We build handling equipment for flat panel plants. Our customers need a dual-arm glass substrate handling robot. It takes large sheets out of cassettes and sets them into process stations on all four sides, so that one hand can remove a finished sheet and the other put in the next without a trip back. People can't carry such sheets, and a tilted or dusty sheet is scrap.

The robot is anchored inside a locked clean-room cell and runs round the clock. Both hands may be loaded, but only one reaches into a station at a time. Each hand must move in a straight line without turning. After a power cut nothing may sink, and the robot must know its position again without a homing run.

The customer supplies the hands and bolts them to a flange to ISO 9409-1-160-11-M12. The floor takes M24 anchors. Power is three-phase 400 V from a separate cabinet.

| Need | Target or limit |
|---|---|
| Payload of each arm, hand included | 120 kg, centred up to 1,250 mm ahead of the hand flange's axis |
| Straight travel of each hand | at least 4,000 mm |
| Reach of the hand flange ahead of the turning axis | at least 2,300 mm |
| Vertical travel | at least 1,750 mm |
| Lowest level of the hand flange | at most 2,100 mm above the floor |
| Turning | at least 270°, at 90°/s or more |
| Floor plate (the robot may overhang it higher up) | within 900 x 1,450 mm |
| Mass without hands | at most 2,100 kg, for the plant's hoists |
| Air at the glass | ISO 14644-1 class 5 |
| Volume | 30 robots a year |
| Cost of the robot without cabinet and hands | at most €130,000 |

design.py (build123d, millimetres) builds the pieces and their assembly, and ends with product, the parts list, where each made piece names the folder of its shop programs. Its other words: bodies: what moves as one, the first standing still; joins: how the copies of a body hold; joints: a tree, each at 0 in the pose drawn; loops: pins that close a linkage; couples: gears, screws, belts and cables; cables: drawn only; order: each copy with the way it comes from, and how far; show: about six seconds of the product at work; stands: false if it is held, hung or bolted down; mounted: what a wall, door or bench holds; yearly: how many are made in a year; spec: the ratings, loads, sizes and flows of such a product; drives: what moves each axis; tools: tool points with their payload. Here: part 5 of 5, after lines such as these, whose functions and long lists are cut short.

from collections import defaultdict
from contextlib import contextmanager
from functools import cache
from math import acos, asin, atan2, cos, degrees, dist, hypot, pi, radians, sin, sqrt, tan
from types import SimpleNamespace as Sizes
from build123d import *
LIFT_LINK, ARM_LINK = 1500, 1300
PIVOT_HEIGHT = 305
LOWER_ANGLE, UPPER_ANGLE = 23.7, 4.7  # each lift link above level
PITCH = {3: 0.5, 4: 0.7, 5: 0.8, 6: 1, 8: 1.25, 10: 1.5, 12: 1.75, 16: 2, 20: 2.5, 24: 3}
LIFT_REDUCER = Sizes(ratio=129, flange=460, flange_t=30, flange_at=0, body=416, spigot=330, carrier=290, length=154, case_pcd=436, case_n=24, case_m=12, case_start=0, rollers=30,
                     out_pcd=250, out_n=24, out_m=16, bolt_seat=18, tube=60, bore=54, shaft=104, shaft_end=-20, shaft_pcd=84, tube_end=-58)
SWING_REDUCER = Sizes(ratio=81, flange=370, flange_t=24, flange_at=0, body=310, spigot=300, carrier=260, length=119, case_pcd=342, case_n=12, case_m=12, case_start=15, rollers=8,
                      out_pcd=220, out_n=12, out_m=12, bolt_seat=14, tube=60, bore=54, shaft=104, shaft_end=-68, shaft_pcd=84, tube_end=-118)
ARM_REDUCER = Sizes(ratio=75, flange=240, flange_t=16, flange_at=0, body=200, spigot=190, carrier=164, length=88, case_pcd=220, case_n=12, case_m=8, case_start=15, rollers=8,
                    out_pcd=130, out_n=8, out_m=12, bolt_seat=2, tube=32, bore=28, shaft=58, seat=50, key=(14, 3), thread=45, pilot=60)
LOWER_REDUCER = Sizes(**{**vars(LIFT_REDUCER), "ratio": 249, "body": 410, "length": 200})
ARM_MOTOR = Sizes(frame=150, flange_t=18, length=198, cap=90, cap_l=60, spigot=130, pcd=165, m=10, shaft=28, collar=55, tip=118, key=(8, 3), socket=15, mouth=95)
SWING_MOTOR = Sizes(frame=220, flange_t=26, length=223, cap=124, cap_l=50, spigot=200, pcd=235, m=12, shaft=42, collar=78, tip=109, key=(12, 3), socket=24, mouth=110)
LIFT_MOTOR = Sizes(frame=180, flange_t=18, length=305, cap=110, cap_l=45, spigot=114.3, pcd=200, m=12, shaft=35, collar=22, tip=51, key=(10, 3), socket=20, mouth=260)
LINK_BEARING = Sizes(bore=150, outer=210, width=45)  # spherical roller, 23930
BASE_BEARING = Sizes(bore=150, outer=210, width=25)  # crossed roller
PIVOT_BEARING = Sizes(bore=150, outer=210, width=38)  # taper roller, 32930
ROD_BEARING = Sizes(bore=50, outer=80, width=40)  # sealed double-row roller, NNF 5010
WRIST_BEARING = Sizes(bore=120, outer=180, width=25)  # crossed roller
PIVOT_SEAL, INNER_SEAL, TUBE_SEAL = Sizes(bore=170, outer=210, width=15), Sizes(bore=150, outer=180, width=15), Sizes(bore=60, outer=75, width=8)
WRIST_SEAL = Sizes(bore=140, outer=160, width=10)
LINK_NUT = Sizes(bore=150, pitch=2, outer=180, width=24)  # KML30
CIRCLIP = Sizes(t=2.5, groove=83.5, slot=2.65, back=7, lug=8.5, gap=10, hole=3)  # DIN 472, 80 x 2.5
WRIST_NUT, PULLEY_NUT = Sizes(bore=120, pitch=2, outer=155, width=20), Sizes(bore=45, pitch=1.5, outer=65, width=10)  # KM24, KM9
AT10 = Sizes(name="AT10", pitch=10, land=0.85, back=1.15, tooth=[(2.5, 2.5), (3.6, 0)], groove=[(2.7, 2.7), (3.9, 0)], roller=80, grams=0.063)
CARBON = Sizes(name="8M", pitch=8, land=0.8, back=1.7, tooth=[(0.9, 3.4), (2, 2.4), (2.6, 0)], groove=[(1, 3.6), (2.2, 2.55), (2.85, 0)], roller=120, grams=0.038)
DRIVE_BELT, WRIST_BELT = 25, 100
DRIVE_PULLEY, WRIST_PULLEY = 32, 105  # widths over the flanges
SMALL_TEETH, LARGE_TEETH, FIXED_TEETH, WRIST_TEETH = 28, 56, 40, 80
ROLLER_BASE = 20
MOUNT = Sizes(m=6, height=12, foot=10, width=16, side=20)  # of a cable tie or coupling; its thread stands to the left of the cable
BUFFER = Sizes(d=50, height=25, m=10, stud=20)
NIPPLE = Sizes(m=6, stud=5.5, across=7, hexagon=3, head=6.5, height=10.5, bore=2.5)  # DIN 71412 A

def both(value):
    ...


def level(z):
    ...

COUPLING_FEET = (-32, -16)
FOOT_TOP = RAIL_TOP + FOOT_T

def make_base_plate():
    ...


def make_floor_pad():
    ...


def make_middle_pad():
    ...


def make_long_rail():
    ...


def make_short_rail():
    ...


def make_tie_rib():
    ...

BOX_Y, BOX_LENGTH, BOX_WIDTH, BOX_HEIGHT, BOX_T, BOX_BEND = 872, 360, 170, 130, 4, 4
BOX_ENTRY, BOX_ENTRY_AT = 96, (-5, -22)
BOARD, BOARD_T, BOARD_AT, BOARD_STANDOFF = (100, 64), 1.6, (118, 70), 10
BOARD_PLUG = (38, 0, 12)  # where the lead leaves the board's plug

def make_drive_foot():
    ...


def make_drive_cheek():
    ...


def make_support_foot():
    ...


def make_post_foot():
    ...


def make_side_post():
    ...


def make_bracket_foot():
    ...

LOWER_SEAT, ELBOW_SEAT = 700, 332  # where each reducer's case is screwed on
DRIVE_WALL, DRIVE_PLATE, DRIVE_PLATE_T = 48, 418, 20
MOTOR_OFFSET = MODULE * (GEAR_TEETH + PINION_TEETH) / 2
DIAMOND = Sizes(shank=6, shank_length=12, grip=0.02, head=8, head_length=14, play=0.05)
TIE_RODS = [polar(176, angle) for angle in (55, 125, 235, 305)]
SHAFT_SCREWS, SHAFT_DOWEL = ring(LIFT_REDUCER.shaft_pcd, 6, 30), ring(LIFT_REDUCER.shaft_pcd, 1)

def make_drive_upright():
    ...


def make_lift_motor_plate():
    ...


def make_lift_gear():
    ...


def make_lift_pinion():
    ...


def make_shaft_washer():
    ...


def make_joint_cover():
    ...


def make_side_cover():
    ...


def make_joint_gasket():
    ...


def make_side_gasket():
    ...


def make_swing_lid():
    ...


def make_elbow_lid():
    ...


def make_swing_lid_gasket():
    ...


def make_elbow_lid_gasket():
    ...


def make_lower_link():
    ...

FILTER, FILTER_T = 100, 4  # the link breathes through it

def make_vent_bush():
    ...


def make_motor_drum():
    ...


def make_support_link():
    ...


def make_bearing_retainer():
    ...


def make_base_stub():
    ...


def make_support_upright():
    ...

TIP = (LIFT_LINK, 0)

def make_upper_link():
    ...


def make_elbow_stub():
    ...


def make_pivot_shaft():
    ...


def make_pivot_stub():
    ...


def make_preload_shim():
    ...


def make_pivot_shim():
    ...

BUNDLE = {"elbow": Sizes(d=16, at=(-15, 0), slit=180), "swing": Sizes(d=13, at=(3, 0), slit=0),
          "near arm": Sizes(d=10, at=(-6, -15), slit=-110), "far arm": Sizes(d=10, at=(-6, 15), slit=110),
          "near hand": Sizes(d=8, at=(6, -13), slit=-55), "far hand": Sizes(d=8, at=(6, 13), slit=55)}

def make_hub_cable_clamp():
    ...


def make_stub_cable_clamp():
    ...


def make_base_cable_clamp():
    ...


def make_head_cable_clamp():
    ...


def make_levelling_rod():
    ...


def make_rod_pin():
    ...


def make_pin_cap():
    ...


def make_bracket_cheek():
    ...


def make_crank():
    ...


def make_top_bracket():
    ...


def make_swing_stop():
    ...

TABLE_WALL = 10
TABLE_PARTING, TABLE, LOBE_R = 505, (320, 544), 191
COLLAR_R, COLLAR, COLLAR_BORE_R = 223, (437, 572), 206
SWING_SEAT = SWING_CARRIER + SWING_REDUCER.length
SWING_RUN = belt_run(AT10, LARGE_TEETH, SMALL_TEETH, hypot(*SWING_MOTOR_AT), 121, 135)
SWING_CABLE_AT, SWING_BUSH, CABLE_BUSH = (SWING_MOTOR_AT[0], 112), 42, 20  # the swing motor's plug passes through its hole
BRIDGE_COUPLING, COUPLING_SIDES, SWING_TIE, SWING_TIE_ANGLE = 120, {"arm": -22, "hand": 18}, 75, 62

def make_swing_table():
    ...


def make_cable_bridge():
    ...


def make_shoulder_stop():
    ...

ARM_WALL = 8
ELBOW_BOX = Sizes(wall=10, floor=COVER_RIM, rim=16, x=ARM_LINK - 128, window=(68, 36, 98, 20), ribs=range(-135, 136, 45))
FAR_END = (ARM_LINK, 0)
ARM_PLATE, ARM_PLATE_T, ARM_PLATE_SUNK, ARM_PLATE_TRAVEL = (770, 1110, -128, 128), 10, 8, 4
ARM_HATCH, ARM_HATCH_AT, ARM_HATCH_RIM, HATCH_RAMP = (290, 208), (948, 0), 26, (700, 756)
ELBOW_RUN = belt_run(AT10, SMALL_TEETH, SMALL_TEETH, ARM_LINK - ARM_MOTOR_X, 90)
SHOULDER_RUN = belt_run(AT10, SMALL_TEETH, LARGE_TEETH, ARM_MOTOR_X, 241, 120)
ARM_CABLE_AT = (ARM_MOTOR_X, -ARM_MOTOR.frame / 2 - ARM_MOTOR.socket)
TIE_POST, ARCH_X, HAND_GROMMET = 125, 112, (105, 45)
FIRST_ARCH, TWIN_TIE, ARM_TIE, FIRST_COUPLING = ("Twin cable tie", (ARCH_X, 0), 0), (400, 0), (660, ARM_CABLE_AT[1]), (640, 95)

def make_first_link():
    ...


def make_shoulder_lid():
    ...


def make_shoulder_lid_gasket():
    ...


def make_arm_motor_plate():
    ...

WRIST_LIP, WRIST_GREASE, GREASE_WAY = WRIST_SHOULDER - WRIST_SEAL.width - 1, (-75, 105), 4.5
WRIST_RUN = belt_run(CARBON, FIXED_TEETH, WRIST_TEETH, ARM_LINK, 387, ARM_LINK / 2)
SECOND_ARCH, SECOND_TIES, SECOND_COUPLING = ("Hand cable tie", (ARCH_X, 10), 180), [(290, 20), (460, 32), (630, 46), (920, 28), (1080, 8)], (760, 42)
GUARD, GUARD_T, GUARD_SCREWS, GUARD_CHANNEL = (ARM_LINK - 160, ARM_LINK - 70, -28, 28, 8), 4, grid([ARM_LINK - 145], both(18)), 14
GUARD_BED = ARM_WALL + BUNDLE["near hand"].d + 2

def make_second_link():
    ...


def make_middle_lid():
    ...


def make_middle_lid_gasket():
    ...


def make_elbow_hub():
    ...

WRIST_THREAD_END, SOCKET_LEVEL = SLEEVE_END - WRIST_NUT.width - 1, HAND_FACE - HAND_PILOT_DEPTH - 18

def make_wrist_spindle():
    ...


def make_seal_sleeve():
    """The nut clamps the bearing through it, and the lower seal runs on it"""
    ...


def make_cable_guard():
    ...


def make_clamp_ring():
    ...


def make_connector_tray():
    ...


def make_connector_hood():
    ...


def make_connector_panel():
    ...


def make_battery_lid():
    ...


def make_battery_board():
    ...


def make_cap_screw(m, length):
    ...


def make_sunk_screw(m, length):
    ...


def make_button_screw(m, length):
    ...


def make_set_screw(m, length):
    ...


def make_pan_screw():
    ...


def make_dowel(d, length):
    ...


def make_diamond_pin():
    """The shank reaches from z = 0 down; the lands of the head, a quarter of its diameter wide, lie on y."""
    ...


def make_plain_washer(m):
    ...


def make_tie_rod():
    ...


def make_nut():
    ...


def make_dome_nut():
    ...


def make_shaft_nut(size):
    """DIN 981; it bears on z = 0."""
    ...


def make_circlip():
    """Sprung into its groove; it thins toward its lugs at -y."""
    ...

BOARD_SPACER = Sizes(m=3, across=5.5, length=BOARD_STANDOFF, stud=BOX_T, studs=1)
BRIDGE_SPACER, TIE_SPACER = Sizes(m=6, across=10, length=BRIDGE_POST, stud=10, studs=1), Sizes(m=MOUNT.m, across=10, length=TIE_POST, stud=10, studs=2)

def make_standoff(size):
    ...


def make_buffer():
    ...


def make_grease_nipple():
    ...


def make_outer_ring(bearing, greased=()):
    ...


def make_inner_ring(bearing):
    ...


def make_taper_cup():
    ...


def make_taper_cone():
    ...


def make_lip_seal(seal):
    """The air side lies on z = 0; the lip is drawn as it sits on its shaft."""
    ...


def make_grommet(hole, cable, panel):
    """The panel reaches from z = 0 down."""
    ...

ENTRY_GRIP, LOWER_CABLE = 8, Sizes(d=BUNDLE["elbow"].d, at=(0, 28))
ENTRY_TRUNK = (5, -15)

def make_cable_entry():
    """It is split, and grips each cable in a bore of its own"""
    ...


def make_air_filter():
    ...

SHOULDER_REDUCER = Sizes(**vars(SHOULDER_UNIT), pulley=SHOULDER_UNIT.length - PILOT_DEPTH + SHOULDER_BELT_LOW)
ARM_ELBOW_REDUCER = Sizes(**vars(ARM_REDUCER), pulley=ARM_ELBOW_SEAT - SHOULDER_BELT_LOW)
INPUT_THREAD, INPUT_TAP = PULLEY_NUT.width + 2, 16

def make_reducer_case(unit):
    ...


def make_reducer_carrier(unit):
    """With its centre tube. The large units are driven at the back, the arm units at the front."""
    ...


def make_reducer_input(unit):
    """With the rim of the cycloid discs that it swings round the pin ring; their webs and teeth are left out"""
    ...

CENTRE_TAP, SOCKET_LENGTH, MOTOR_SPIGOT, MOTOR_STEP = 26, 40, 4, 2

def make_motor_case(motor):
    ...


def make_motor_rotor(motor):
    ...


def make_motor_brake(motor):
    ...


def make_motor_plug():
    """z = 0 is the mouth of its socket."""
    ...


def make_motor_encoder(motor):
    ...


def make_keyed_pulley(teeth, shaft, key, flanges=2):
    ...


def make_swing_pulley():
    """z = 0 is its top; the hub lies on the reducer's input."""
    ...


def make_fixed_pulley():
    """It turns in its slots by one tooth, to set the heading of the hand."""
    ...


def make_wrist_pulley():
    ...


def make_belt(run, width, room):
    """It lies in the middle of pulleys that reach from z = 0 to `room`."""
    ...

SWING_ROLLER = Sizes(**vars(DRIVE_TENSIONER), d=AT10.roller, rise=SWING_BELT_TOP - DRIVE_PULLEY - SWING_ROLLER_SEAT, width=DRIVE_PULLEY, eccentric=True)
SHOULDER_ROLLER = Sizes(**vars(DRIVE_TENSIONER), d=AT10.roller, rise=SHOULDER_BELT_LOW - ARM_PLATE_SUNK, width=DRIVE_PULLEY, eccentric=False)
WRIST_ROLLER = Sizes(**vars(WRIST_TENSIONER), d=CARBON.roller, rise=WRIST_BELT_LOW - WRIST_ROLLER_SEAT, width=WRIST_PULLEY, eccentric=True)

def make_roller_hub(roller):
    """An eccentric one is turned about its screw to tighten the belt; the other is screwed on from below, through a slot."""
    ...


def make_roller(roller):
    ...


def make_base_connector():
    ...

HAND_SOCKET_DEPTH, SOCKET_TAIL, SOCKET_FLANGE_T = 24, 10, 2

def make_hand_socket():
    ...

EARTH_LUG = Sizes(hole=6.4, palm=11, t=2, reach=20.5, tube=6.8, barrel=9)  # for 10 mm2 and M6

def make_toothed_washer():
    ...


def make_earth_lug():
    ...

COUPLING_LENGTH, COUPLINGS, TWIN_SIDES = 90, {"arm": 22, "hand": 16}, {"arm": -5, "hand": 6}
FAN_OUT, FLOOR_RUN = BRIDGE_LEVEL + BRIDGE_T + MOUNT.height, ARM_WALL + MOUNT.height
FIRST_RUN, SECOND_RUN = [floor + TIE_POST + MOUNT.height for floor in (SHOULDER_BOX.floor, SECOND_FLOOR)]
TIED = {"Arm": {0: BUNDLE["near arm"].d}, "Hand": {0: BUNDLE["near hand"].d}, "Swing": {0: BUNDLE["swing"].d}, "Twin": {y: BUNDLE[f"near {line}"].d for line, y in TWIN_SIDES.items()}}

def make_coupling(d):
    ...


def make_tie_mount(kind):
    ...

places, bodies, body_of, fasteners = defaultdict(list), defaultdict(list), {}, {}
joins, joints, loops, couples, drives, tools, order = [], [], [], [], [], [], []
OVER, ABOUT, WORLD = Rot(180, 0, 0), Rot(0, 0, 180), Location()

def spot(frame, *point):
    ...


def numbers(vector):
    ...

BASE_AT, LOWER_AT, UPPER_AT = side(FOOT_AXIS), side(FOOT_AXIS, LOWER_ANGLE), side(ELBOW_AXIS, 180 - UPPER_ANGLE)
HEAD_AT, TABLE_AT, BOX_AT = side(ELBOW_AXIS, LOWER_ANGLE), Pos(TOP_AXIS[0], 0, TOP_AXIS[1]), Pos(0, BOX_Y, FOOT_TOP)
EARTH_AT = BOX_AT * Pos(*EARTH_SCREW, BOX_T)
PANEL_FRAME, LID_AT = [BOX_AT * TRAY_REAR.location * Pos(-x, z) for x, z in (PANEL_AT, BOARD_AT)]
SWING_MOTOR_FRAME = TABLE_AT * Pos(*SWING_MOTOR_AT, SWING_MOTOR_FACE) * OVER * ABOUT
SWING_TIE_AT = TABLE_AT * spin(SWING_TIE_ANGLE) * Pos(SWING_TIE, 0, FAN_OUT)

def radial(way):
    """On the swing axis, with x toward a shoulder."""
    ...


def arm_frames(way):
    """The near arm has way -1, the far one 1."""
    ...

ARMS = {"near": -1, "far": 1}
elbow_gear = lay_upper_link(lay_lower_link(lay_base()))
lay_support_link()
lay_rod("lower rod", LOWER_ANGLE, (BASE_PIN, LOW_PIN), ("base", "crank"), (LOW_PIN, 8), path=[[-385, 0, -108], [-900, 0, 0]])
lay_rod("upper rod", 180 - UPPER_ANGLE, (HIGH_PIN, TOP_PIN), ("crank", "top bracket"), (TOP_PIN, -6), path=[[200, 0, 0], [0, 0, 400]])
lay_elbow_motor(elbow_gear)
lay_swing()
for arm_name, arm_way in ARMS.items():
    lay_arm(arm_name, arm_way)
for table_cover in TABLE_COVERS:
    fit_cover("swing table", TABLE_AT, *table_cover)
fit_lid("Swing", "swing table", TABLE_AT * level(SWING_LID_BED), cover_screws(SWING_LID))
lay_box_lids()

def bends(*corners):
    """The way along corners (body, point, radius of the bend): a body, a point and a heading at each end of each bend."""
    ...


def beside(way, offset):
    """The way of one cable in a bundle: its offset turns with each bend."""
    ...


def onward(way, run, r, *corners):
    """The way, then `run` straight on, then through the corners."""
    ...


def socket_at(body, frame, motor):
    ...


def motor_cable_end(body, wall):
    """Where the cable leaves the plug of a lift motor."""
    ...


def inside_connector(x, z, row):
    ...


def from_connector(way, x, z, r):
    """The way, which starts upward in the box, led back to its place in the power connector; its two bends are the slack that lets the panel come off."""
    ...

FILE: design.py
def from_signal_connector(way, x, reach, back):
    """Likewise for a hand line, which loops round the other cables."""
    pin, start, r = inside_connector(x, 0, 1), way[0][1], 3 * BUNDLE["near hand"].d
    corners = [(pin.X, pin.Y - back), (start.X + reach, pin.Y - back), (start.X + reach, start.Y), (start.X, start.Y)]
    return bends(("base", pin), *[("base", Vector(*at, pin.Z), r) for at in corners], ("base", start))[:-1] + way


HARNESS_Y, HUB_RUN, LOWER_RUN, CHEEK_RUNS, LOBE_RUN, UNDER_RUN = BOX_Y + BOX_ENTRY_AT[1] + ENTRY_TRUNK[1], 404, 455, (-210, 222), 385, 21
TRUNK = bends(("base", Vector(0, HARNESS_Y, FOOT_TOP + BOX_HEIGHT + 20)), ("base", spot(BASE_AT, 0, 0, HARNESS_Y), 65), ("lower link", spot(LOWER_AT, 0, 0, HUB_RUN), 70),
              ("lower link", spot(HEAD_AT, 0, 0, LOWER_RUN), 55), ("lower link", spot(HEAD_AT, 0, 0, ELBOW_SEAT + DRIVE_WALL)))
UPPER_TRUNK = bends(TRUNK[-1][:2], ("upper link", spot(UPPER_AT, 0, 0, CHEEK_RUNS[0]), 60), ("upper link", spot(UPPER_AT, 400, 0, CHEEK_RUNS[0]), 150),
                    ("upper link", spot(UPPER_AT, 1000, 0, CHEEK_RUNS[1]), 150), ("upper link", spot(UPPER_AT, *TIP, CHEEK_RUNS[1]), 60), ("top bracket", spot(TABLE_AT), 60),
                    ("swing table", spot(TABLE_AT, 0, 0, SWING_SEAT)))


def trunk(name):
    """Through the elbow the bundle lies square to the lower link, and so to its motor; it turns by that little along each link."""
    square, leaning = [beside(TRUNK + UPPER_TRUNK[1:], Vector(*BUNDLE[name].at).rotate(Axis.Z, angle)) for angle in (0, LOWER_ANGLE)]
    return square[:5] + leaning[5:11] + square[11:]


def lower_cable():
    x, y = BOX_ENTRY_AT[0], BOX_Y + BOX_ENTRY_AT[1] + LOWER_CABLE.at[1]
    way = bends(("base", Vector(x, y, FOOT_TOP + BOX_HEIGHT)), ("base", Vector(x, y, PIVOT_HEIGHT), 48), motor_cable_end("base", BASE_AT * level(LOWER_SEAT)))
    return from_connector(way, -16, 8, 48)

def elbow_cable():
    """It leaves the bundle well before the head of the lower link and turns into its plug."""
    body, end = motor_cable_end("lower link", HEAD_AT * level(ELBOW_SEAT))
    under_plug = spot(HEAD_AT, MOTOR_OFFSET - LIFT_MOTOR.frame / 2 - LIFT_MOTOR.socket, 0, LOWER_RUN + 35)
    swerve = [(body, spot(HEAD_AT, x, -60, LOWER_RUN - 15), 200) for x in (-400, -200)]
    return from_connector(onward(trunk("elbow")[:5], LIFT_LINK - 650, 300, *swerve, (body, under_plug, 55), (body, end)), -42, 8, 48)


def swing_cable():
    body, (x, y), low = "swing table", SWING_CABLE_AT, COLLAR[0] + TABLE_WALL + 8
    way = onward(trunk("swing"), FAN_OUT - SWING_SEAT, 39, (body, spot(SWING_TIE_AT), 0), (body, spot(TABLE_AT, y / tan(radians(SWING_TIE_ANGLE)), y, FAN_OUT), 39),
                 (body, spot(TABLE_AT, 105, y, FAN_OUT), 39), (body, spot(TABLE_AT, 165, y, low), 60), (body, spot(TABLE_AT, x, y, low), 42), (body, spot(TABLE_AT, x, y, TABLE_PARTING + 20)))
    return from_connector(way + [(*socket_at(body, SWING_MOTOR_FRAME, SWING_MOTOR), way[-1][2])], -28, -9, 39)


def at_mount(body, frame, at, run, along):
    """A point on the axis of the tie or coupling that stands at `at`."""
    return body, spot(frame, at[0] + along, at[1], run), spot(frame, 1, 0, 0) - spot(frame)


def at_coupling(body, frame, at, run, end):
    return at_mount(body, frame, at, run, end * COUPLING_LENGTH / 2)


def through_tie(body, frame, at):
    return [at_mount(body, frame, at, FLOOR_RUN, along) for along in both(MOUNT.width)]


def to_bridge(arm, way, line):
    """From the base up through the swing, to its coupling on the cable bridge."""
    (body, end, ahead), r = at_coupling("swing table", radial(way), (BRIDGE_COUPLING, COUPLING_SIDES[line]), FAN_OUT, -1), 3 * BUNDLE[f"{arm} {line}"].d
    return onward(trunk(f"{arm} {line}"), FAN_OUT - SWING_SEAT, r, (body, end - ahead * 12, r), (body, end))


def to_first_link(arm, way, line):
    """From there down through the bulkhead, up through the shoulder and over its pulley, to the first tie on the link's floor."""
    at, body, first, frame = arm_frames(way), "swing table", f"{arm} first link", radial(way)
    start = BRIDGE_COUPLING + COUPLING_LENGTH / 2
    pair = bends((body, spot(frame, start, 0, FAN_OUT)), (body, spot(frame, start + 30, 0, FAN_OUT), 36), (body, spot(frame, 226, 0, LOBE_RUN), 40), (body, spot(at.lobe, 0, 0, LOBE_RUN), 45),
                 *[(first, spot(at.first, x, 0, z), r) for x, z, r in ((0, FIRST_RUN, 36), (ARCH_X + 32, FIRST_RUN, 36), (300, FLOOR_RUN + 2, 100), (345, FLOOR_RUN + 2, 0))])
    wide, close = [beside(pair, spot(frame, 0, sides[line], 0) - spot(frame)) for sides in (COUPLING_SIDES, TWIN_SIDES)]
    in_link = beside(pair[7:], spot(at.first, 0, TWIN_SIDES[line], 0) - spot(at.first))
    return wide[:3] + close[3:7] + in_link + through_tie(first, at.first, (TWIN_TIE[0], TWIN_TIE[1] + TWIN_SIDES[line]))


def arm_cables(arm, way):
    at, first, (x, y), over_rim = arm_frames(way), f"{arm} first link", ARM_CABLE_AT, ARM_HATCH_RIM + 22
    way_in = to_first_link(arm, way, "arm") + through_tie(first, at.first, ARM_TIE)
    return [from_connector(to_bridge(arm, way, "arm"), 19 * way - 27, -9, 30),
            onward(way_in, 16, 60, (first, spot(at.first, HATCH_RAMP[1], y, over_rim), 60), (first, spot(at.first, x, y, over_rim), 34), socket_at(first, at.motor, ARM_MOTOR))]


def hand_lines(arm, way):
    at, first, second, (y, z), arch_y, channel = arm_frames(way), f"{arm} first link", f"{arm} second link", HAND_GROMMET, SECOND_ARCH[1][1], (ARM_WALL + GUARD_BED) / 2
    along_first = [(first, spot(at.first, *point), r) for *point, r in ((HATCH_RAMP[1], y, z, 60), (ELBOW_BOX.x + 30, y, z, 40), (ARM_LINK - 45, 45, UNDER_RUN, 40), (*FAR_END, UNDER_RUN, 27))]
    over_pulley = [(second, spot(at.second, *point), r) for *point, r in
                   ((0, 0, SECOND_RUN, 28), (70, arch_y, SECOND_RUN, 60), (ARCH_X + 32, arch_y, SECOND_RUN, 32), (235, SECOND_TIES[0][1], FLOOR_RUN, 40), (260, SECOND_TIES[0][1], FLOOR_RUN, 0))]
    before, after = [[point for tie in SECOND_TIES if (tie > SECOND_COUPLING) == beyond for point in through_tie(second, at.second, tie)] for beyond in (False, True)]
    under_pulley = bends((second, spot(at.second, GUARD[0], 0, channel)), (second, spot(at.second, *FAR_END, channel), 40), (f"{arm} wrist", spot(at.hand, 0, 0, SOCKET_LEVEL - HAND_SOCKET_DEPTH - SOCKET_TAIL)))
    return [from_signal_connector(to_bridge(arm, way, "hand"), 14 - 8 * way, 54 - 6 * way, 35 + 6 * way),
            [*to_first_link(arm, way, "hand"), at_coupling(first, at.first, FIRST_COUPLING, FLOOR_RUN, -1)],
            [*onward([at_coupling(first, at.first, FIRST_COUPLING, FLOOR_RUN, 1)], 14, 40, *along_first, *over_pulley), *before, at_coupling(second, at.second, SECOND_COUPLING, FLOOR_RUN, -1)],
            [at_coupling(second, at.second, SECOND_COUPLING, FLOOR_RUN, 1), *after, *under_pulley]]


def encoder_lines():
    low, high, depth = inside_connector(46, -10, 0), inside_connector(46, -4, 1), Vector(0, 34, 0)
    return bends(("base", low), ("base", low - depth, 30), ("base", high - depth, 30), ("base", high))


def battery_lead():
    """Its loop lets the lid come off with the board still plugged in."""
    plug, pin, loop_depth = spot(LID_AT * OVER * level(BOARD_STANDOFF), *BOARD_PLUG), inside_connector(34, 11, 1), Vector(0, 46, 0)
    return bends(("base", plug), ("base", plug - loop_depth, 15), ("base", Vector(plug.X, plug.Y, pin.Z) - loop_depth, 15), ("base", pin - loop_depth, 15), ("base", pin))


def earth_wire():
    pin, height = inside_connector(34, -11, 0), EARTH_LUG.tube / 2 + 0.1
    return bends(("base", pin), ("base", pin - Vector(0, 27, 0), 20), ("base", spot(EARTH_AT, EARTH_LUG.reach + 35, 0, height), 20), ("base", spot(EARTH_AT, EARTH_LUG.reach, 0, height)))


def cable(d, finish, way):
    return {"d": d, "finish": finish, "through": [[body, numbers(point), numbers(ahead)] for body, point, ahead in way]}


if __name__ == "__main__":
    assembly = Compound(children=[
        *[place * make_floor_pad() for place in places["Floor pad"]],  # Floor pad
        *[place * make_middle_pad() for place in places["Middle pad"]],  # Middle pad
        *[place * make_base_plate() for place in places["Base plate"]],  # Base plate
        *[place * make_tie_rib() for place in places["Tie rib"]],  # Tie rib
        *[place * make_long_rail() for place in places["Long rail"]],  # Long rail
        *[place * make_short_rail() for place in places["Short rail"]],  # Short rail
        *[place * make_drive_foot() for place in places["Drive foot"]],  # Drive foot
        *[place * make_drive_upright() for place in places["Drive upright"]],  # Drive upright
        *[place * make_drive_cheek() for place in places["Drive cheek"]],  # Drive cheek
        *[place * make_support_foot() for place in places["Support foot"]],  # Support foot
        *[place * make_post_foot() for place in places["Post foot"]],  # Post foot
        *[place * make_support_upright() for place in places["Support upright"]],  # Support upright
        *[place * make_side_post() for place in places["Side post"]],  # Side post
        *[place * make_base_stub() for place in places["Base stub"]],  # Base stub
        *[place * make_bracket_foot() for place in places["Bracket foot"]],  # Bracket foot
        *[place * make_bracket_cheek() for place in places["Bracket cheek"]],  # Bracket cheek
        *[place * make_connector_tray() for place in places["Connector tray"]],  # Connector tray
        *[place * make_connector_hood() for place in places["Connector hood"]],  # Connector hood
        *[place * make_connector_panel() for place in places["Connector panel"]],  # Connector panel
        *[place * make_battery_lid() for place in places["Battery lid"]],  # Battery lid
        *[place * make_battery_board() for place in places["Battery board"]],  # Battery board
        *[place * make_lower_link() for place in places["Lower link"]],  # Lower link
        *[place * make_vent_bush() for place in places["Vent bush"]],  # Vent bush
        *[place * make_lift_gear() for place in places["Lift gear"]],  # Lift gear
        *[place * make_lift_pinion() for place in places["Lift pinion"]],  # Lift pinion
        *[place * make_lift_motor_plate() for place in places["Lift motor plate"]],  # Lift motor plate
        *[place * make_shaft_washer() for place in places["Shaft washer"]],  # Shaft washer
        *[place * make_motor_drum() for place in places["Motor drum"]],  # Motor drum
        *[place * make_support_link() for place in places["Support link"]],  # Support link
        *[place * make_bearing_retainer() for place in places["Bearing retainer"]],  # Bearing retainer
        *[place * make_upper_link() for place in places["Upper link"]],  # Upper link
        *[place * make_elbow_stub() for place in places["Elbow stub"]],  # Elbow stub
        *[place * make_pivot_shaft() for place in places["Pivot shaft"]],  # Pivot shaft
        *[place * make_pivot_stub() for place in places["Pivot stub"]],  # Pivot stub
        *[place * make_preload_shim() for place in places["Preload shim"]],  # Preload shim
        *[place * make_pivot_shim() for place in places["Pivot shim"]],  # Pivot shim
        *[place * make_crank() for place in places["Crank"]],  # Crank
        *[place * make_levelling_rod() for place in places["Levelling rod"]],  # Levelling rod
        *[place * make_rod_pin() for place in places["Base pin"]],  # Base pin
        *[place * make_rod_pin() for place in places["Crank pin"]],  # Crank pin
        *[place * make_rod_pin() for place in places["Top bracket pin"]],  # Top bracket pin
        *[place * make_pin_cap() for place in places["Pin cap"]],  # Pin cap
        *[place * make_top_bracket() for place in places["Top bracket"]],  # Top bracket
        *[place * make_swing_table() for place in places["Swing table"]],  # Swing table
        *[place * make_swing_stop() for place in places["Swing stop"]],  # Swing stop
        *[place * make_shoulder_stop() for place in places["Shoulder stop"]],  # Shoulder stop
        *[place * make_cable_bridge() for place in places["Cable bridge"]],  # Cable bridge
        *[place * make_first_link() for place in places["First link"]],  # First link
        *[place * make_arm_motor_plate() for place in places["Arm motor plate"]],  # Arm motor plate
        *[place * make_second_link() for place in places["Second link"]],  # Second link
        *[place * make_elbow_hub() for place in places["Elbow hub"]],  # Elbow hub
        *[place * make_wrist_spindle() for place in places["Wrist spindle"]],  # Wrist spindle
        *[place * make_clamp_ring() for place in places["Clamp ring"]],  # Clamp ring
        *[place * make_seal_sleeve() for place in places["Seal sleeve"]],  # Seal sleeve
        *[place * make_cable_guard() for place in places["Cable guard"]],  # Cable guard
        *[place * make_joint_cover() for place in places["Joint cover"]],  # Joint cover
        *[place * make_side_cover() for place in places["Side cover"]],  # Side cover
        *[place * make_joint_gasket() for place in places["Joint gasket"]],  # Joint gasket
        *[place * make_side_gasket() for place in places["Side gasket"]],  # Side gasket
        *[place * make_shoulder_lid() for place in places["Shoulder lid"]],  # Shoulder lid
        *[place * make_elbow_lid() for place in places["Elbow lid"]],  # Elbow lid
        *[place * make_middle_lid() for place in places["Middle lid"]],  # Middle lid
        *[place * make_swing_lid() for place in places["Swing lid"]],  # Swing lid
        *[place * make_shoulder_lid_gasket() for place in places["Shoulder lid gasket"]],  # Shoulder lid gasket
        *[place * make_elbow_lid_gasket() for place in places["Elbow lid gasket"]],  # Elbow lid gasket
        *[place * make_middle_lid_gasket() for place in places["Middle lid gasket"]],  # Middle lid gasket
        *[place * make_swing_lid_gasket() for place in places["Swing lid gasket"]],  # Swing lid gasket
        *[place * make_hub_cable_clamp() for place in places["Hub cable clamp"]],  # Hub cable clamp
        *[place * make_stub_cable_clamp() for place in places["Stub cable clamp"]],  # Stub cable clamp
        *[place * make_base_cable_clamp() for place in places["Base cable clamp"]],  # Base cable clamp
        *[place * make_head_cable_clamp() for place in places["Head cable clamp"]],  # Head cable clamp
        *[place * make_reducer_case(LOWER_REDUCER) for place in places["Lower reducer case"]],  # Lower reducer case
        *[place * make_reducer_carrier(LOWER_REDUCER) for place in places["Lower reducer carrier"]],  # Lower reducer carrier
        *[place * make_reducer_input(LOWER_REDUCER) for place in places["Lower reducer input"]],  # Lower reducer input
        *[place * make_reducer_case(LIFT_REDUCER) for place in places["Elbow reducer case"]],  # Elbow reducer case
        *[place * make_reducer_carrier(LIFT_REDUCER) for place in places["Elbow reducer carrier"]],  # Elbow reducer carrier
        *[place * make_reducer_input(LIFT_REDUCER) for place in places["Elbow reducer input"]],  # Elbow reducer input
        *[place * make_reducer_case(SWING_REDUCER) for place in places["Swing reducer case"]],  # Swing reducer case
        *[place * make_reducer_carrier(SWING_REDUCER) for place in places["Swing reducer carrier"]],  # Swing reducer carrier
        *[place * make_reducer_input(SWING_REDUCER) for place in places["Swing reducer input"]],  # Swing reducer input
        *[place * make_reducer_case(SHOULDER_REDUCER) for place in places["Shoulder reducer case"]],  # Shoulder reducer case
        *[place * make_reducer_carrier(SHOULDER_REDUCER) for place in places["Shoulder reducer carrier"]],  # Shoulder reducer carrier
        *[place * make_reducer_input(SHOULDER_REDUCER) for place in places["Shoulder reducer input"]],  # Shoulder reducer input
        *[place * make_reducer_case(ARM_ELBOW_REDUCER) for place in places["Arm elbow reducer case"]],  # Arm elbow reducer case
        *[place * make_reducer_carrier(ARM_ELBOW_REDUCER) for place in places["Arm elbow reducer carrier"]],  # Arm elbow reducer carrier
        *[place * make_reducer_input(ARM_ELBOW_REDUCER) for place in places["Arm elbow reducer input"]],  # Arm elbow reducer input
        *[place * make_motor_case(LIFT_MOTOR) for place in places["Lift motor"]],  # Lift motor
        *[place * make_motor_rotor(LIFT_MOTOR) for place in places["Lift motor rotor"]],  # Lift motor rotor
        *[place * make_motor_brake(LIFT_MOTOR) for place in places["Lift motor brake"]],  # Lift motor brake
        *[place * make_motor_encoder(LIFT_MOTOR) for place in places["Lift motor encoder"]],  # Lift motor encoder
        *[place * make_motor_plug() for place in places["Lift motor plug"]],  # Lift motor plug
        *[place * make_motor_case(SWING_MOTOR) for place in places["Swing motor"]],  # Swing motor
        *[place * make_motor_rotor(SWING_MOTOR) for place in places["Swing motor rotor"]],  # Swing motor rotor
        *[place * make_motor_brake(SWING_MOTOR) for place in places["Swing motor brake"]],  # Swing motor brake
        *[place * make_motor_encoder(SWING_MOTOR) for place in places["Swing motor encoder"]],  # Swing motor encoder
        *[place * make_motor_case(ARM_MOTOR) for place in places["Arm motor"]],  # Arm motor
        *[place * make_motor_rotor(ARM_MOTOR) for place in places["Arm motor rotor"]],  # Arm motor rotor
        *[place * make_motor_brake(ARM_MOTOR) for place in places["Arm motor brake"]],  # Arm motor brake
        *[place * make_motor_encoder(ARM_MOTOR) for place in places["Arm motor encoder"]],  # Arm motor encoder
        *[place * make_outer_ring(LINK_BEARING) for place in places["Link bearing outer ring"]],  # Link bearing outer ring
        *[place * make_inner_ring(LINK_BEARING) for place in places["Link bearing inner ring"]],  # Link bearing inner ring
        *[place * make_outer_ring(BASE_BEARING) for place in places["Base bearing outer ring"]],  # Base bearing outer ring
        *[place * make_inner_ring(BASE_BEARING) for place in places["Base bearing inner ring"]],  # Base bearing inner ring
        *[place * make_outer_ring(ROD_BEARING) for place in places["Rod bearing outer ring"]],  # Rod bearing outer ring
        *[place * make_inner_ring(ROD_BEARING) for place in places["Rod bearing inner ring"]],  # Rod bearing inner ring
        *[place * make_outer_ring(WRIST_BEARING, WRIST_GREASE) for place in places["Wrist bearing outer ring"]],  # Wrist bearing outer ring
        *[place * make_inner_ring(WRIST_BEARING) for place in places["Wrist bearing inner ring"]],  # Wrist bearing inner ring
        *[place * make_taper_cup() for place in places["Pivot bearing outer ring"]],  # Pivot bearing outer ring
        *[place * make_taper_cone() for place in places["Pivot bearing inner ring"]],  # Pivot bearing inner ring
        *[place * make_lip_seal(PIVOT_SEAL) for place in places["Pivot seal"]],  # Pivot seal
        *[place * make_lip_seal(INNER_SEAL) for place in places["Inner seal"]],  # Inner seal
        *[place * make_lip_seal(TUBE_SEAL) for place in places["Tube seal"]],  # Tube seal
        *[place * make_lip_seal(WRIST_SEAL) for place in places["Wrist seal"]],  # Wrist seal
        *[place * make_shaft_nut(LINK_NUT) for place in places["Base nut"]],  # Base nut
        *[place * make_shaft_nut(LINK_NUT) for place in places["Elbow nut"]],  # Elbow nut
        *[place * make_shaft_nut(WRIST_NUT) for place in places["Wrist nut"]],  # Wrist nut
        *[place * make_shaft_nut(PULLEY_NUT) for place in places["Pulley nut"]],  # Pulley nut
        *[place * make_swing_pulley() for place in places["Swing pulley"]],  # Swing pulley
        *[place * make_keyed_pulley(SMALL_TEETH, SWING_MOTOR.shaft, SWING_MOTOR.key[0]) for place in places["Swing motor pulley"]],  # Swing motor pulley
        *[place * make_keyed_pulley(SMALL_TEETH, ARM_MOTOR.shaft, ARM_MOTOR.key[0]) for place in places["Arm motor pulley"]],  # Arm motor pulley
        *[place * make_keyed_pulley(LARGE_TEETH, ARM_REDUCER.seat, ARM_REDUCER.key[0]) for place in places["Shoulder pulley"]],  # Shoulder pulley
        *[place * make_keyed_pulley(SMALL_TEETH, ARM_REDUCER.seat, ARM_REDUCER.key[0], 1) for place in places["Elbow pulley"]],  # Elbow pulley
        *[place * make_fixed_pulley() for place in places["Fixed pulley"]],  # Fixed pulley
        *[place * make_wrist_pulley() for place in places["Wrist pulley"]],  # Wrist pulley
        *[place * make_belt(SWING_RUN, DRIVE_BELT, DRIVE_PULLEY) for place in places["Swing belt"]],  # Swing belt
        *[place * make_belt(SHOULDER_RUN, DRIVE_BELT, DRIVE_PULLEY) for place in places["Shoulder belt"]],  # Shoulder belt
        *[place * make_belt(ELBOW_RUN, DRIVE_BELT, DRIVE_PULLEY) for place in places["Elbow belt"]],  # Elbow belt
        *[place * make_belt(WRIST_RUN, WRIST_BELT, WRIST_PULLEY) for place in places["Wrist belt"]],  # Wrist belt
        *[place * make_roller_hub(SWING_ROLLER) for place in places["Swing roller hub"]],  # Swing roller hub
        *[place * make_roller(SWING_ROLLER) for place in places["Swing roller"]],  # Swing roller
        *[place * make_roller_hub(SHOULDER_ROLLER) for place in places["Shoulder roller hub"]],  # Shoulder roller hub
        *[place * make_roller(SHOULDER_ROLLER) for place in places["Shoulder roller"]],  # Shoulder roller
        *[place * make_roller_hub(WRIST_ROLLER) for place in places["Wrist roller hub"]],  # Wrist roller hub
        *[place * make_roller(WRIST_ROLLER) for place in places["Wrist roller"]],  # Wrist roller
        *[place * make_base_connector() for place in places["Power connector"]],  # Power connector
        *[place * make_base_connector() for place in places["Signal connector"]],  # Signal connector
        *[place * make_hand_socket() for place in places["Hand socket"]],  # Hand socket
        *[place * make_cable_entry() for place in places["Cable entry"]],  # Cable entry
        *[place * make_grommet(SWING_BUSH, BUNDLE["swing"].d, TABLE_WALL) for place in places["Plug grommet"]],  # Plug grommet
        *[place * make_grommet(CABLE_BUSH, CABLE_BUSH - 6, ARM_PLATE_T) for place in places["Cable grommet"]],  # Cable grommet
        *[place * make_air_filter() for place in places["Air filter"]],  # Air filter
        *[place * make_standoff(BOARD_SPACER) for place in places["Standoff"]],  # Standoff
        *[place * make_standoff(BRIDGE_SPACER) for place in places["Bridge post"]],  # Bridge post
        *[place * make_standoff(TIE_SPACER) for place in places["Tie post"]],  # Tie post
        *[place * make_buffer() for place in places["Buffer"]],  # Buffer
        *[place * make_grease_nipple() for place in places["Grease nipple"]],  # Grease nipple
        *[place * make_circlip() for place in places["Circlip"]],  # Circlip
        *[place * make_earth_lug() for place in places["Earth lug"]],  # Earth lug
        *[place * make_coupling(COUPLINGS["arm"]) for place in places["Arm coupling"]],  # Arm coupling
        *[place * make_coupling(COUPLINGS["hand"]) for place in places["Hand coupling"]],  # Hand coupling
        *[place * make_toothed_washer() for place in places["Toothed washer"]],  # Toothed washer
        *[place * make_tie_mount("Arm") for place in places["Arm cable tie"]],  # Arm cable tie
        *[place * make_tie_mount("Hand") for place in places["Hand cable tie"]],  # Hand cable tie
        *[place * make_tie_mount("Swing") for place in places["Swing cable tie"]],  # Swing cable tie
        *[place * make_tie_mount("Twin") for place in places["Twin cable tie"]],  # Twin cable tie
        *[place * make_button_screw(8, 25) for place in places["Button screw M8x25"]],  # Button screw M8x25
        *[place * make_button_screw(10, 25) for place in places["Button screw M10x25"]],  # Button screw M10x25
        *[place * make_cap_screw(4, 8) for place in places["Cap screw M4x8"]],  # Cap screw M4x8
        *[place * make_cap_screw(6, 12) for place in places["Cap screw M6x12"]],  # Cap screw M6x12
        *[place * make_cap_screw(6, 16) for place in places["Cap screw M6x16"]],  # Cap screw M6x16
        *[place * make_cap_screw(6, 30) for place in places["Cap screw M6x30"]],  # Cap screw M6x30
        *[place * make_cap_screw(8, 35) for place in places["Cap screw M8x35"]],  # Cap screw M8x35
        *[place * make_cap_screw(10, 30) for place in places["Cap screw M10x30"]],  # Cap screw M10x30
        *[place * make_cap_screw(10, 40) for place in places["Cap screw M10x40"]],  # Cap screw M10x40
        *[place * make_cap_screw(10, 120) for place in places["Cap screw M10x120"]],  # Cap screw M10x120
        *[place * make_cap_screw(12, 35) for place in places["Cap screw M12x35"]],  # Cap screw M12x35
        *[place * make_cap_screw(12, 40) for place in places["Cap screw M12x40"]],  # Cap screw M12x40
        *[place * make_cap_screw(12, 45) for place in places["Cap screw M12x45"]],  # Cap screw M12x45
        *[place * make_cap_screw(12, 50) for place in places["Cap screw M12x50"]],  # Cap screw M12x50
        *[place * make_cap_screw(12, 55) for place in places["Cap screw M12x55"]],  # Cap screw M12x55
        *[place * make_cap_screw(12, 65) for place in places["Cap screw M12x65"]],  # Cap screw M12x65
        *[place * make_cap_screw(12, 110) for place in places["Cap screw M12x110"]],  # Cap screw M12x110
        *[place * make_cap_screw(12, 120) for place in places["Cap screw M12x120"]],  # Cap screw M12x120
        *[place * make_cap_screw(12, 130) for place in places["Cap screw M12x130"]],  # Cap screw M12x130
        *[place * make_cap_screw(16, 25) for place in places["Cap screw M16x25"]],  # Cap screw M16x25
        *[place * make_cap_screw(16, 50) for place in places["Cap screw M16x50"]],  # Cap screw M16x50
        *[place * make_cap_screw(16, 60) for place in places["Cap screw M16x60"]],  # Cap screw M16x60
        *[place * make_cap_screw(16, 170) for place in places["Cap screw M16x170"]],  # Cap screw M16x170
        *[place * make_cap_screw(16, 220) for place in places["Cap screw M16x220"]],  # Cap screw M16x220
        *[place * make_sunk_screw(4, 12) for place in places["Countersunk screw M4x12"]],  # Countersunk screw M4x12
        *[place * make_sunk_screw(4, 20) for place in places["Countersunk screw M4x20"]],  # Countersunk screw M4x20
        *[place * make_sunk_screw(4, 25) for place in places["Countersunk screw M4x25"]],  # Countersunk screw M4x25
        *[place * make_sunk_screw(6, 16) for place in places["Countersunk screw M6x16"]],  # Countersunk screw M6x16
        *[place * make_sunk_screw(8, 35) for place in places["Countersunk screw M8x35"]],  # Countersunk screw M8x35
        *[place * make_set_screw(6, 8) for place in places["Set screw M6x8"]],  # Set screw M6x8
        *[place * make_set_screw(10, 10) for place in places["Set screw M10x10"]],  # Set screw M10x10
        *[place * make_dome_nut() for place in places["Dome nut M10"]],  # Dome nut M10
        *[place * make_diamond_pin() for place in places["Diamond pin"]],  # Diamond pin
        *[place * make_dowel(8, 30) for place in places["Dowel 8x30"]],  # Dowel 8x30
        *[place * make_dowel(16, 50) for place in places["Dowel 16x50"]],  # Dowel 16x50
        *[place * make_dowel(16, 60) for place in places["Dowel 16x60"]],  # Dowel 16x60
        *[place * make_nut() for place in places["Nut M10"]],  # Nut M10
        *[place * make_pan_screw() for place in places["Pan screw M3x6"]],  # Pan screw M3x6
        *[place * make_tie_rod() for place in places["Tie rod"]],  # Tie rod
        *[place * make_plain_washer(8) for place in places["Washer M8"]],  # Washer M8
        *[place * make_plain_washer(10) for place in places["Washer M10"]],  # Washer M10
    ])


# ---------------------------------------------------------------- the product
STEEL, TUBE, ALLOY, CASE_STEEL, SHEET = "mild steel S235", "structural steel S355", "alloy steel 42CrMo4", "case-hardening steel 16MnCr5", "steel DC01"
LIGHT, BAR, SOFT_SHEET, GASKET = "aluminium A356", "aluminium 6061-T6", "aluminium 5052-H32", "rubber NBR"
PINK, PALE_GREEN, BLUE, OCHRE, BROWN = "#d9717a paint", "#55b855 paint", "#1f7fb8 paint", "#c9952b paint", "#7a3a08 paint"
RED, CYAN, VIOLET, GREEN, BLACK, GROUND = "#c00000 paint", "#10c0c0 paint", "#d070d0 paint", "#00c000 paint", "blackened steel", "ground steel"
MADE = {
    "Floor pad": (STEEL, PINK), "Middle pad": (STEEL, PINK), "Base plate": (STEEL, PINK), "Tie rib": (STEEL, PINK), "Long rail": (STEEL, PINK),
    "Short rail": (STEEL, PINK), "Drive foot": (STEEL, PINK), "Drive upright": (STEEL, PINK), "Drive cheek": (STEEL, PINK), "Support foot": (STEEL, PINK),
    "Support upright": (STEEL, PINK), "Post foot": (STEEL, PINK), "Side post": (STEEL, PINK), "Base stub": (ALLOY, PINK), "Bracket foot": (STEEL, PINK), "Bracket cheek": (STEEL, PINK),
    "Connector tray": (STEEL, PINK), "Connector hood": (STEEL, PINK), "Connector panel": (STEEL, PINK), "Battery lid": (STEEL, PINK), "Battery board": ("FR4", "green plastic"),
    "Lower link": (LIGHT, PALE_GREEN), "Vent bush": (BAR, PINK), "Lift gear": (CASE_STEEL, GROUND), "Lift pinion": (CASE_STEEL, GROUND),
    "Lift motor plate": (BAR, "aluminium"), "Shaft washer": (STEEL, BLACK), "Motor drum": (SOFT_SHEET, PALE_GREEN), "Support link": (LIGHT, BLUE),
    "Upper link": (LIGHT, OCHRE), "Elbow stub": (ALLOY, OCHRE), "Pivot stub": (ALLOY, OCHRE), "Pivot shim": (SHEET, GROUND), "Crank": (LIGHT, OCHRE),
    "Pivot shaft": (ALLOY, OCHRE), "Preload shim": (SHEET, GROUND),
    "Levelling rod": (BAR, BROWN), "Base pin": (ALLOY, PINK), "Crank pin": (ALLOY, OCHRE), "Top bracket pin": (ALLOY, RED),
    "Pin cap": (ALLOY, BLACK), "Top bracket": (LIGHT, RED), "Swing table": (LIGHT, CYAN), "First link": (LIGHT, VIOLET), "Arm motor plate": (STEEL, VIOLET),
    "Second link": (LIGHT, GREEN), "Elbow hub": (ALLOY, BLACK), "Wrist spindle": (ALLOY, GREEN), "Clamp ring": (TUBE, BLACK), "Joint cover": (SOFT_SHEET, "aluminium"),
    "Side cover": (SOFT_SHEET, OCHRE), "Joint gasket": (GASKET, "black rubber"), "Side gasket": (GASKET, "black rubber"), "Hub cable clamp": (GASKET, "black rubber"),
    "Stub cable clamp": (GASKET, "black rubber"), "Bearing retainer": (STEEL, BLACK), "Swing stop": (TUBE, BLACK), "Cable bridge": (SOFT_SHEET, CYAN),
    "Base cable clamp": (GASKET, "black rubber"), "Head cable clamp": (GASKET, "black rubber"), "Shoulder stop": (ALLOY, BLACK), "Seal sleeve": (ALLOY, BLACK), "Cable guard": (STEEL, BLACK),
    "Shoulder lid": (SOFT_SHEET, VIOLET), "Elbow lid": (SOFT_SHEET, GREEN), "Middle lid": (SOFT_SHEET, GREEN), "Swing lid": (SOFT_SHEET, CYAN),
    "Shoulder lid gasket": (GASKET, "black rubber"), "Elbow lid gasket": (GASKET, "black rubber"), "Middle lid gasket": (GASKET, "black rubber"), "Swing lid gasket": (GASKET, "black rubber"),
}

def bought(name, grams, material="steel", finish=BLACK, **more):
    return {"bought": name, "material": material, "finish": finish, "grams": grams, **more}


def made(name, material, finish):
    folder = "rod_pin" if name.endswith(" pin") else name.lower().replace(" ", "_")
    threads = {"threads": [thread(False, 10, PITCH[10], 0, DRIVE_PLATE_T, at) for at in TIE_RODS]} if name == "Lift motor plate" else {}
    return {"folder": folder, "material": material, "finish": finish, **threads}


def thread(male, d, pitch, z0, z1, at=(0, 0)):
    return {"male": male, "d": d, "pitch": pitch, "from": numbers((*at, z0)), "to": numbers((*at, z1))}


def reducer_pieces(kind, unit, torque, tilt, grams):
    name = f"hollow cycloidal reducer {unit.ratio}:1, {round(0.4 * torque)} N m running at 15 rpm, {torque} N m at start and stop, main bearings for {tilt} N m of tilt, {kind.lower()} type"
    if hasattr(unit, "pulley"):
        threads = [thread(True, unit.thread, PULLEY_NUT.pitch, unit.pulley + DRIVE_PULLEY - 1, unit.pulley + DRIVE_PULLEY + INPUT_THREAD)]
    else:
        threads = [thread(False, 6, PITCH[6], unit.shaft_end, unit.shaft_end + INPUT_TAP, at) for at in SHAFT_SCREWS]
    return {f"{kind} reducer case": bought(name, grams[0]), f"{kind} reducer carrier": bought(name, grams[1], finish=GROUND), f"{kind} reducer input": bought(name, grams[2], finish=GROUND, threads=threads)}


def motor_pieces(kind, motor, rating, brake, finish, grams):
    name = f"AC servo motor 400 V, {rating}, frame {motor.frame}, shaft end to order, with winding thermistor, 24 V brake of {brake} N m and absolute encoder"
    plug = {f"{kind} motor plug": bought(name, grams[4], "zinc", "nickel")} if motor is LIFT_MOTOR else {}
    return {**plug, f"{kind} motor": bought(name, grams[0], finish=finish), f"{kind} motor brake": bought(name, grams[2]), f"{kind} motor encoder": bought(name, grams[3], "aluminium", finish),
            f"{kind} motor rotor": bought(name, grams[1], finish=GROUND, threads=[thread(False, 10, PITCH[10], motor.tip, motor.tip - CENTRE_TAP)])}


def bearing_pieces(kind, name, bearing, grams):
    name = f"{name}, {bearing.bore} x {bearing.outer} x {bearing.width}"
    return {f"{kind} bearing {part} ring": bought(name, mass, "bearing steel", GROUND) for part, mass in zip(("outer", "inner"), grams)}


def nut_piece(name, nut, grams, finish=BLACK):
    return bought(f"shaft lock nut {name}, M{nut.bore} x {nut.pitch}", grams, finish=finish, threads=[thread(False, nut.bore, nut.pitch, 0, nut.width)])


def seal_piece(seal, grams):
    return bought(f"rotary shaft seal {seal.bore} x {seal.outer} x {seal.width}, type A, nbr", grams, "rubber", "black rubber")


def pulley_piece(teeth, belt, hub, grams, stuff=("aluminium 6061", "aluminium"), profile=AT10):
    return bought(f"flanged timing pulley {profile.name}, {teeth} teeth, {belt} mm belt, {hub}", grams, *stuff)


def belt_piece(run, width, kind="high-flex cords"):
    name = f"timing belt {run.profile.name}, {width} wide, endless, {run.teeth * run.profile.pitch} long, {run.teeth} teeth, {kind}"
    return bought(name, round(run.profile.grams * run.teeth * width), "TPU", "black rubber", flexible=True)


def mount_piece(name, xs, grams, *stuff):
    return bought(f"{name}, on a foot with M{MOUNT.m} brass threads", grams, *stuff, threads=[thread(False, MOUNT.m, PITCH[MOUNT.m], 0, MOUNT.foot, (x, MOUNT.side)) for x in xs])


def roller_pieces(kind, roller, grams):
    name = f"{'eccentric ' * roller.eccentric}tension roller {roller.d} x {roller.width} on ball bearings, {roller.rise} high"
    foot = {} if roller.eccentric else {"threads": [thread(False, roller.m, PITCH[roller.m], 0, ROLLER_BASE)]}
    return {f"{kind} roller hub": bought(name, grams[0], **foot), f"{kind} roller": bought(name, grams[1], "aluminium", "aluminium")}


def standoff_piece(size, grams, *stuff):
    m, top = size.m, size.length
    upper = thread(True, m, PITCH[m], top + m / 4, top + size.stud) if size.studs == 2 else thread(False, m, PITCH[m], top, top - 2 * m)
    name = f"hexagon spacer M{m} x {top}, with {'two studs' if size.studs == 2 else 'a stud'} of {size.stud}"
    return bought(name, grams, *stuff, threads=[thread(True, m, PITCH[m], -m / 4, -size.stud), upper])


BOUGHT = {
    **reducer_pieces("Lower", LOWER_REDUCER, 28000, 27000, (72000, 75000, 18000)), **reducer_pieces("Elbow", LIFT_REDUCER, 28000, 20000, (64000, 69000, 17000)),
    **reducer_pieces("Swing", SWING_REDUCER, 7500, 13000, (19000, 33000, 6000)),
    **reducer_pieces("Shoulder", SHOULDER_REDUCER, 4900, 8820, (15000, 36000, 4600)), **reducer_pieces("Arm elbow", ARM_ELBOW_REDUCER, 3000, 4000, (7000, 11500, 1800)),
    **motor_pieces("Lift", LIFT_MOTOR, "9 kW, 57 N m to 1500 rpm, 140 N m peak, 3000 rpm at most", 72, "black paint", (24000, 10000, 5000, 600, 150)),
    **motor_pieces("Swing", SWING_MOTOR, "3.5 kW, 22 N m", 24, CYAN, (17000, 8000, 4000, 800)), **motor_pieces("Arm", ARM_MOTOR, "2 kW, 9.6 N m", 20, VIOLET, (7000, 3000, 1600, 500)),
    **bearing_pieces("Link", "sealed spherical roller bearing 23930", LINK_BEARING, (1900, 2800)), **bearing_pieces("Pivot", "taper roller bearing 32930", PIVOT_BEARING, (1200, 2600)),
    **bearing_pieces("Base", "sealed crossed roller bearing, split outer ring", BASE_BEARING, (1200, 1960)),
    **bearing_pieces("Rod", "sealed double-row roller bearing NNF 5010, clearance C2", ROD_BEARING, (330, 430)), **bearing_pieces("Wrist", "crossed roller bearing, split outer ring with grease holes", WRIST_BEARING, (1020, 1590)),
    "Pivot seal": seal_piece(PIVOT_SEAL, 300), "Inner seal": seal_piece(INNER_SEAL, 190), "Tube seal": seal_piece(TUBE_SEAL, 28), "Wrist seal": seal_piece(WRIST_SEAL, 90),
    "Base nut": nut_piece("KML30", LINK_NUT, 1250, PINK), "Elbow nut": nut_piece("KML30", LINK_NUT, 1250, BLUE),
    "Circlip": bought(f"bore circlip DIN 472 {ROD_BEARING.outer} x {CIRCLIP.t}, groove {CIRCLIP.groove} x {CIRCLIP.slot}", 24, "spring steel"),
    "Wrist nut": nut_piece("KM24", WRIST_NUT, 1080), "Pulley nut": nut_piece("KM9", PULLEY_NUT, 120),
    "Swing pulley": pulley_piece(LARGE_TEETH, DRIVE_BELT, "flange hub", 1600), "Swing motor pulley": pulley_piece(SMALL_TEETH, DRIVE_BELT, "bore 42, keyway", 390),
    "Arm motor pulley": pulley_piece(SMALL_TEETH, DRIVE_BELT, "bore 28, keyway", 450), "Shoulder pulley": pulley_piece(LARGE_TEETH, DRIVE_BELT, "bore 50, keyway", 1850),
    "Elbow pulley": pulley_piece(SMALL_TEETH, DRIVE_BELT, "bore 50, keyway", 310), "Fixed pulley": pulley_piece(FIXED_TEETH, WRIST_BELT, "slotted hub", 4400, ("steel", BLACK), CARBON),
    "Wrist pulley": pulley_piece(WRIST_TEETH, WRIST_BELT, "flange hub", 4200, profile=CARBON),
    "Swing belt": belt_piece(SWING_RUN, DRIVE_BELT), "Shoulder belt": belt_piece(SHOULDER_RUN, DRIVE_BELT), "Elbow belt": belt_piece(ELBOW_RUN, DRIVE_BELT), "Wrist belt": belt_piece(WRIST_RUN, WRIST_BELT, "carbon cords, 24 kN on 12 teeth, for a back roller of 100 or more"),
    **roller_pieces("Swing", SWING_ROLLER, (850, 320)), **roller_pieces("Shoulder", SHOULDER_ROLLER, (1200, 320)), **roller_pieces("Wrist", WRIST_ROLLER, (1900, 1300)),
    "Power connector": bought("modular bulkhead connector size 24B, 690 V, 6 contacts of 70 A, 20 of 16 A and earth", 420, "aluminium", "grey paint"),
    "Signal connector": bought("modular bulkhead connector size 24B, 50 V, 75 signal contacts and 2 pneumatic", 380, "aluminium", "grey paint"),
    "Hand socket": bought("flanged hybrid connector, 8 contacts 24 V 4 A and one vacuum port", 70, "brass", "nickel"),
    "Arm coupling": mount_piece("in-line hybrid connector M17, plug and socket for motor, brake and encoder", COUPLING_FEET, 105, "brass", "nickel"),
    "Hand coupling": mount_piece("in-line hybrid connector M12, plug and socket for 8 cores and a vacuum tube", COUPLING_FEET, 70, "brass", "nickel"),
    **{f"{kind} cable tie": mount_piece("saddle with a cable tie", [0], 10, "PA6", "black plastic") for kind in TIED},
    "Diamond pin": bought(f"large-head diamond locating pin, hardened and ground, shank {DIAMOND.shank} p6 x {DIAMOND.shank_length}, head {DIAMOND.head - DIAMOND.play:g} x {DIAMOND.head_length}", 6.5, finish=GROUND),
    "Toothed washer": bought("toothed lock washer DIN 6798 A, M6", 0.4, "spring steel", "zinc steel"),
    "Earth lug": bought("bare ring terminal 10 mm2, M6, protective earth", 3.6, "copper, tinned", "tin"),
    "Cable entry": bought(f"split cable entry grommet for a {BOX_ENTRY} mm hole, {BOX_T} mm panel, 7 cables, strain relief, IP54", 90, "rubber", "black rubber", flexible=True),
    "Cable grommet": bought(f"rubber grommet for a {CABLE_BUSH} mm hole, {ARM_PLATE_T} mm panel", 4, "rubber", "black rubber", flexible=True),
    "Plug grommet": bought(f"split rubber grommet for a {SWING_BUSH} mm hole, {TABLE_WALL} mm panel", 22, "rubber", "black rubber", flexible=True),
    "Buffer": bought(f"stop buffer {BUFFER.d} x {BUFFER.height}, polyurethane 90 Shore A on a steel plate, stud M{BUFFER.m} x {BUFFER.stud}", 110, "TPU", "black rubber",
                     threads=[thread(True, BUFFER.m, PITCH[BUFFER.m], 0, -BUFFER.stud)]),
    "Grease nipple": bought(f"grease nipple M{NIPPLE.m}, DIN 71412 A, straight", 3.1, finish="zinc steel", threads=[thread(True, NIPPLE.m, PITCH[NIPPLE.m], 0, -NIPPLE.stud)]),
    "Air filter": bought(f"sintered filter disc {FILTER} x {FILTER_T}, 5 micron", 150, "bronze", "bronze"),
    "Standoff": standoff_piece(BOARD_SPACER, 2.2, "brass", "brass"), "Bridge post": standoff_piece(BRIDGE_SPACER, 67, "steel", "zinc steel"),
    "Tie post": standoff_piece(TIE_SPACER, 89, "steel", "zinc steel"),
}

product = {
    "name": "Dual-arm glass substrate handling robot, 120 kg",
    "yearly": 30,
    "pieces": {**{name: made(name, *stuff) for name, stuff in MADE.items()}, **BOUGHT, **{name: {"bought": standard} for name, standard in fasteners.items()}},
    "bodies": dict(bodies),
    "joins": joins,
    "joints": joints,
    "loops": loops,
    "couples": couples,
    "drives": drives,
    # Each payload takes in its hand, which is not built, and has its centre at most 1250 ahead of the wrist. While one loaded arm is right out, the controller keeps
    # the other behind mid-stroke and the lift under 0.15 g. The reducers then bear these tilts at rest, in kN m: arm elbow 3.4 of 4, shoulder 6.1 of 8.8, swing 9.6 of 13,
    # lift elbow 12.5 of 20, lower lift 17 of 27.
    "tools": tools,
    # Drives, 24 V supply and the two-channel stop circuit stand in the cabinet; the drives trip on overload; a stop ramps them down, removes their torque and drops the brakes.
    # Rails: motor bus, 560 V DC from three-phase 400 V, 20 kVA; brakes, 24 V 6 A; encoders, 5 V 1 A from the drives; hands, 24 V 2 A; encoder backup, 3.6 V from the battery board.
    # Each motor has one hybrid cable from the base connectors, with power cores, a brake pair and a screened line for encoder, thermistor and backup:
    #   lower lift: drive 1, 26 A, limited to 24 A by its reducer; brake output 1, 1.3 A; encoder input 1; d 16, 4 x 4 mm2
    #   lift elbow: drive 2, 26 A, limited to 46 A by its reducer; brake output 2, 1.3 A; encoder input 2; d 16, 4 x 4 mm2
    #   swing: drive 3, 10 A, 26 A peak; brake output 3, 1.2 A; encoder input 3; d 13, 4 x 1.5 mm2
    #   near and far arm: drives 4 and 5, 6 A, 16 A peak; brake outputs 4 and 5, 0.8 A; encoder inputs 4 and 5; d 10, 4 x 1 mm2
    # Their 15 power cores and 10 brake wires end in the power connector. Behind it the five screened lines leave the jackets and go on as one bundle, d 10, to the
    # signal connector, where the battery lead, d 5, joins their backup pairs. Two hand lines, d 8, take 24 V, sensor inputs and a vacuum tube from there to the wrists.
    # The earth wire, 10 mm2, bonds the base on a screw of its own; the earth core of each motor cable bonds the link that carries the motor.
    "cables": [*[cable(BUNDLE["elbow"].d, "orange rubber", way) for way in (lower_cable(), elbow_cable())], cable(BUNDLE["swing"].d, "orange rubber", swing_cable()),
               *[cable(BUNDLE[f"{arm} arm"].d, "orange rubber", part) for arm, way in ARMS.items() for part in arm_cables(arm, way)],
               *[cable(BUNDLE[f"{arm} hand"].d, "black rubber", part) for arm, way in ARMS.items() for part in hand_lines(arm, way)],
               cable(10, "grey rubber", encoder_lines()), cable(5, "grey rubber", battery_lead()), cable(6, "green rubber", earth_wire())],
    "order": order,
    "show": [{"move": {"near shoulder": -28, "far shoulder": -45}, "seconds": 1.2},
             {"move": {"lower lift": 3, "lift elbow": 6}, "seconds": 0.9},
             {"move": {"near shoulder": 30, "far shoulder": -60}, "seconds": 1.5},
             {"move": {"lower lift": 20, "lift elbow": 54, "swing": 90, "near shoulder": 60, "far shoulder": -30}, "seconds": 1.5},
             {"move": {"far shoulder": 28}, "seconds": 1.5},
             {"move": {"lower lift": 17, "lift elbow": 48}, "seconds": 0.9}],
    # It is anchored to the floor inside a locked cell: its links shear past each other.
    "stands": False,
    "mounted": [f"{pad}-{k + 1}" for pad in ("Floor pad", "Middle pad") for k in range(len(places[pad]))],
    "spec": {"grams": 1880000},
}
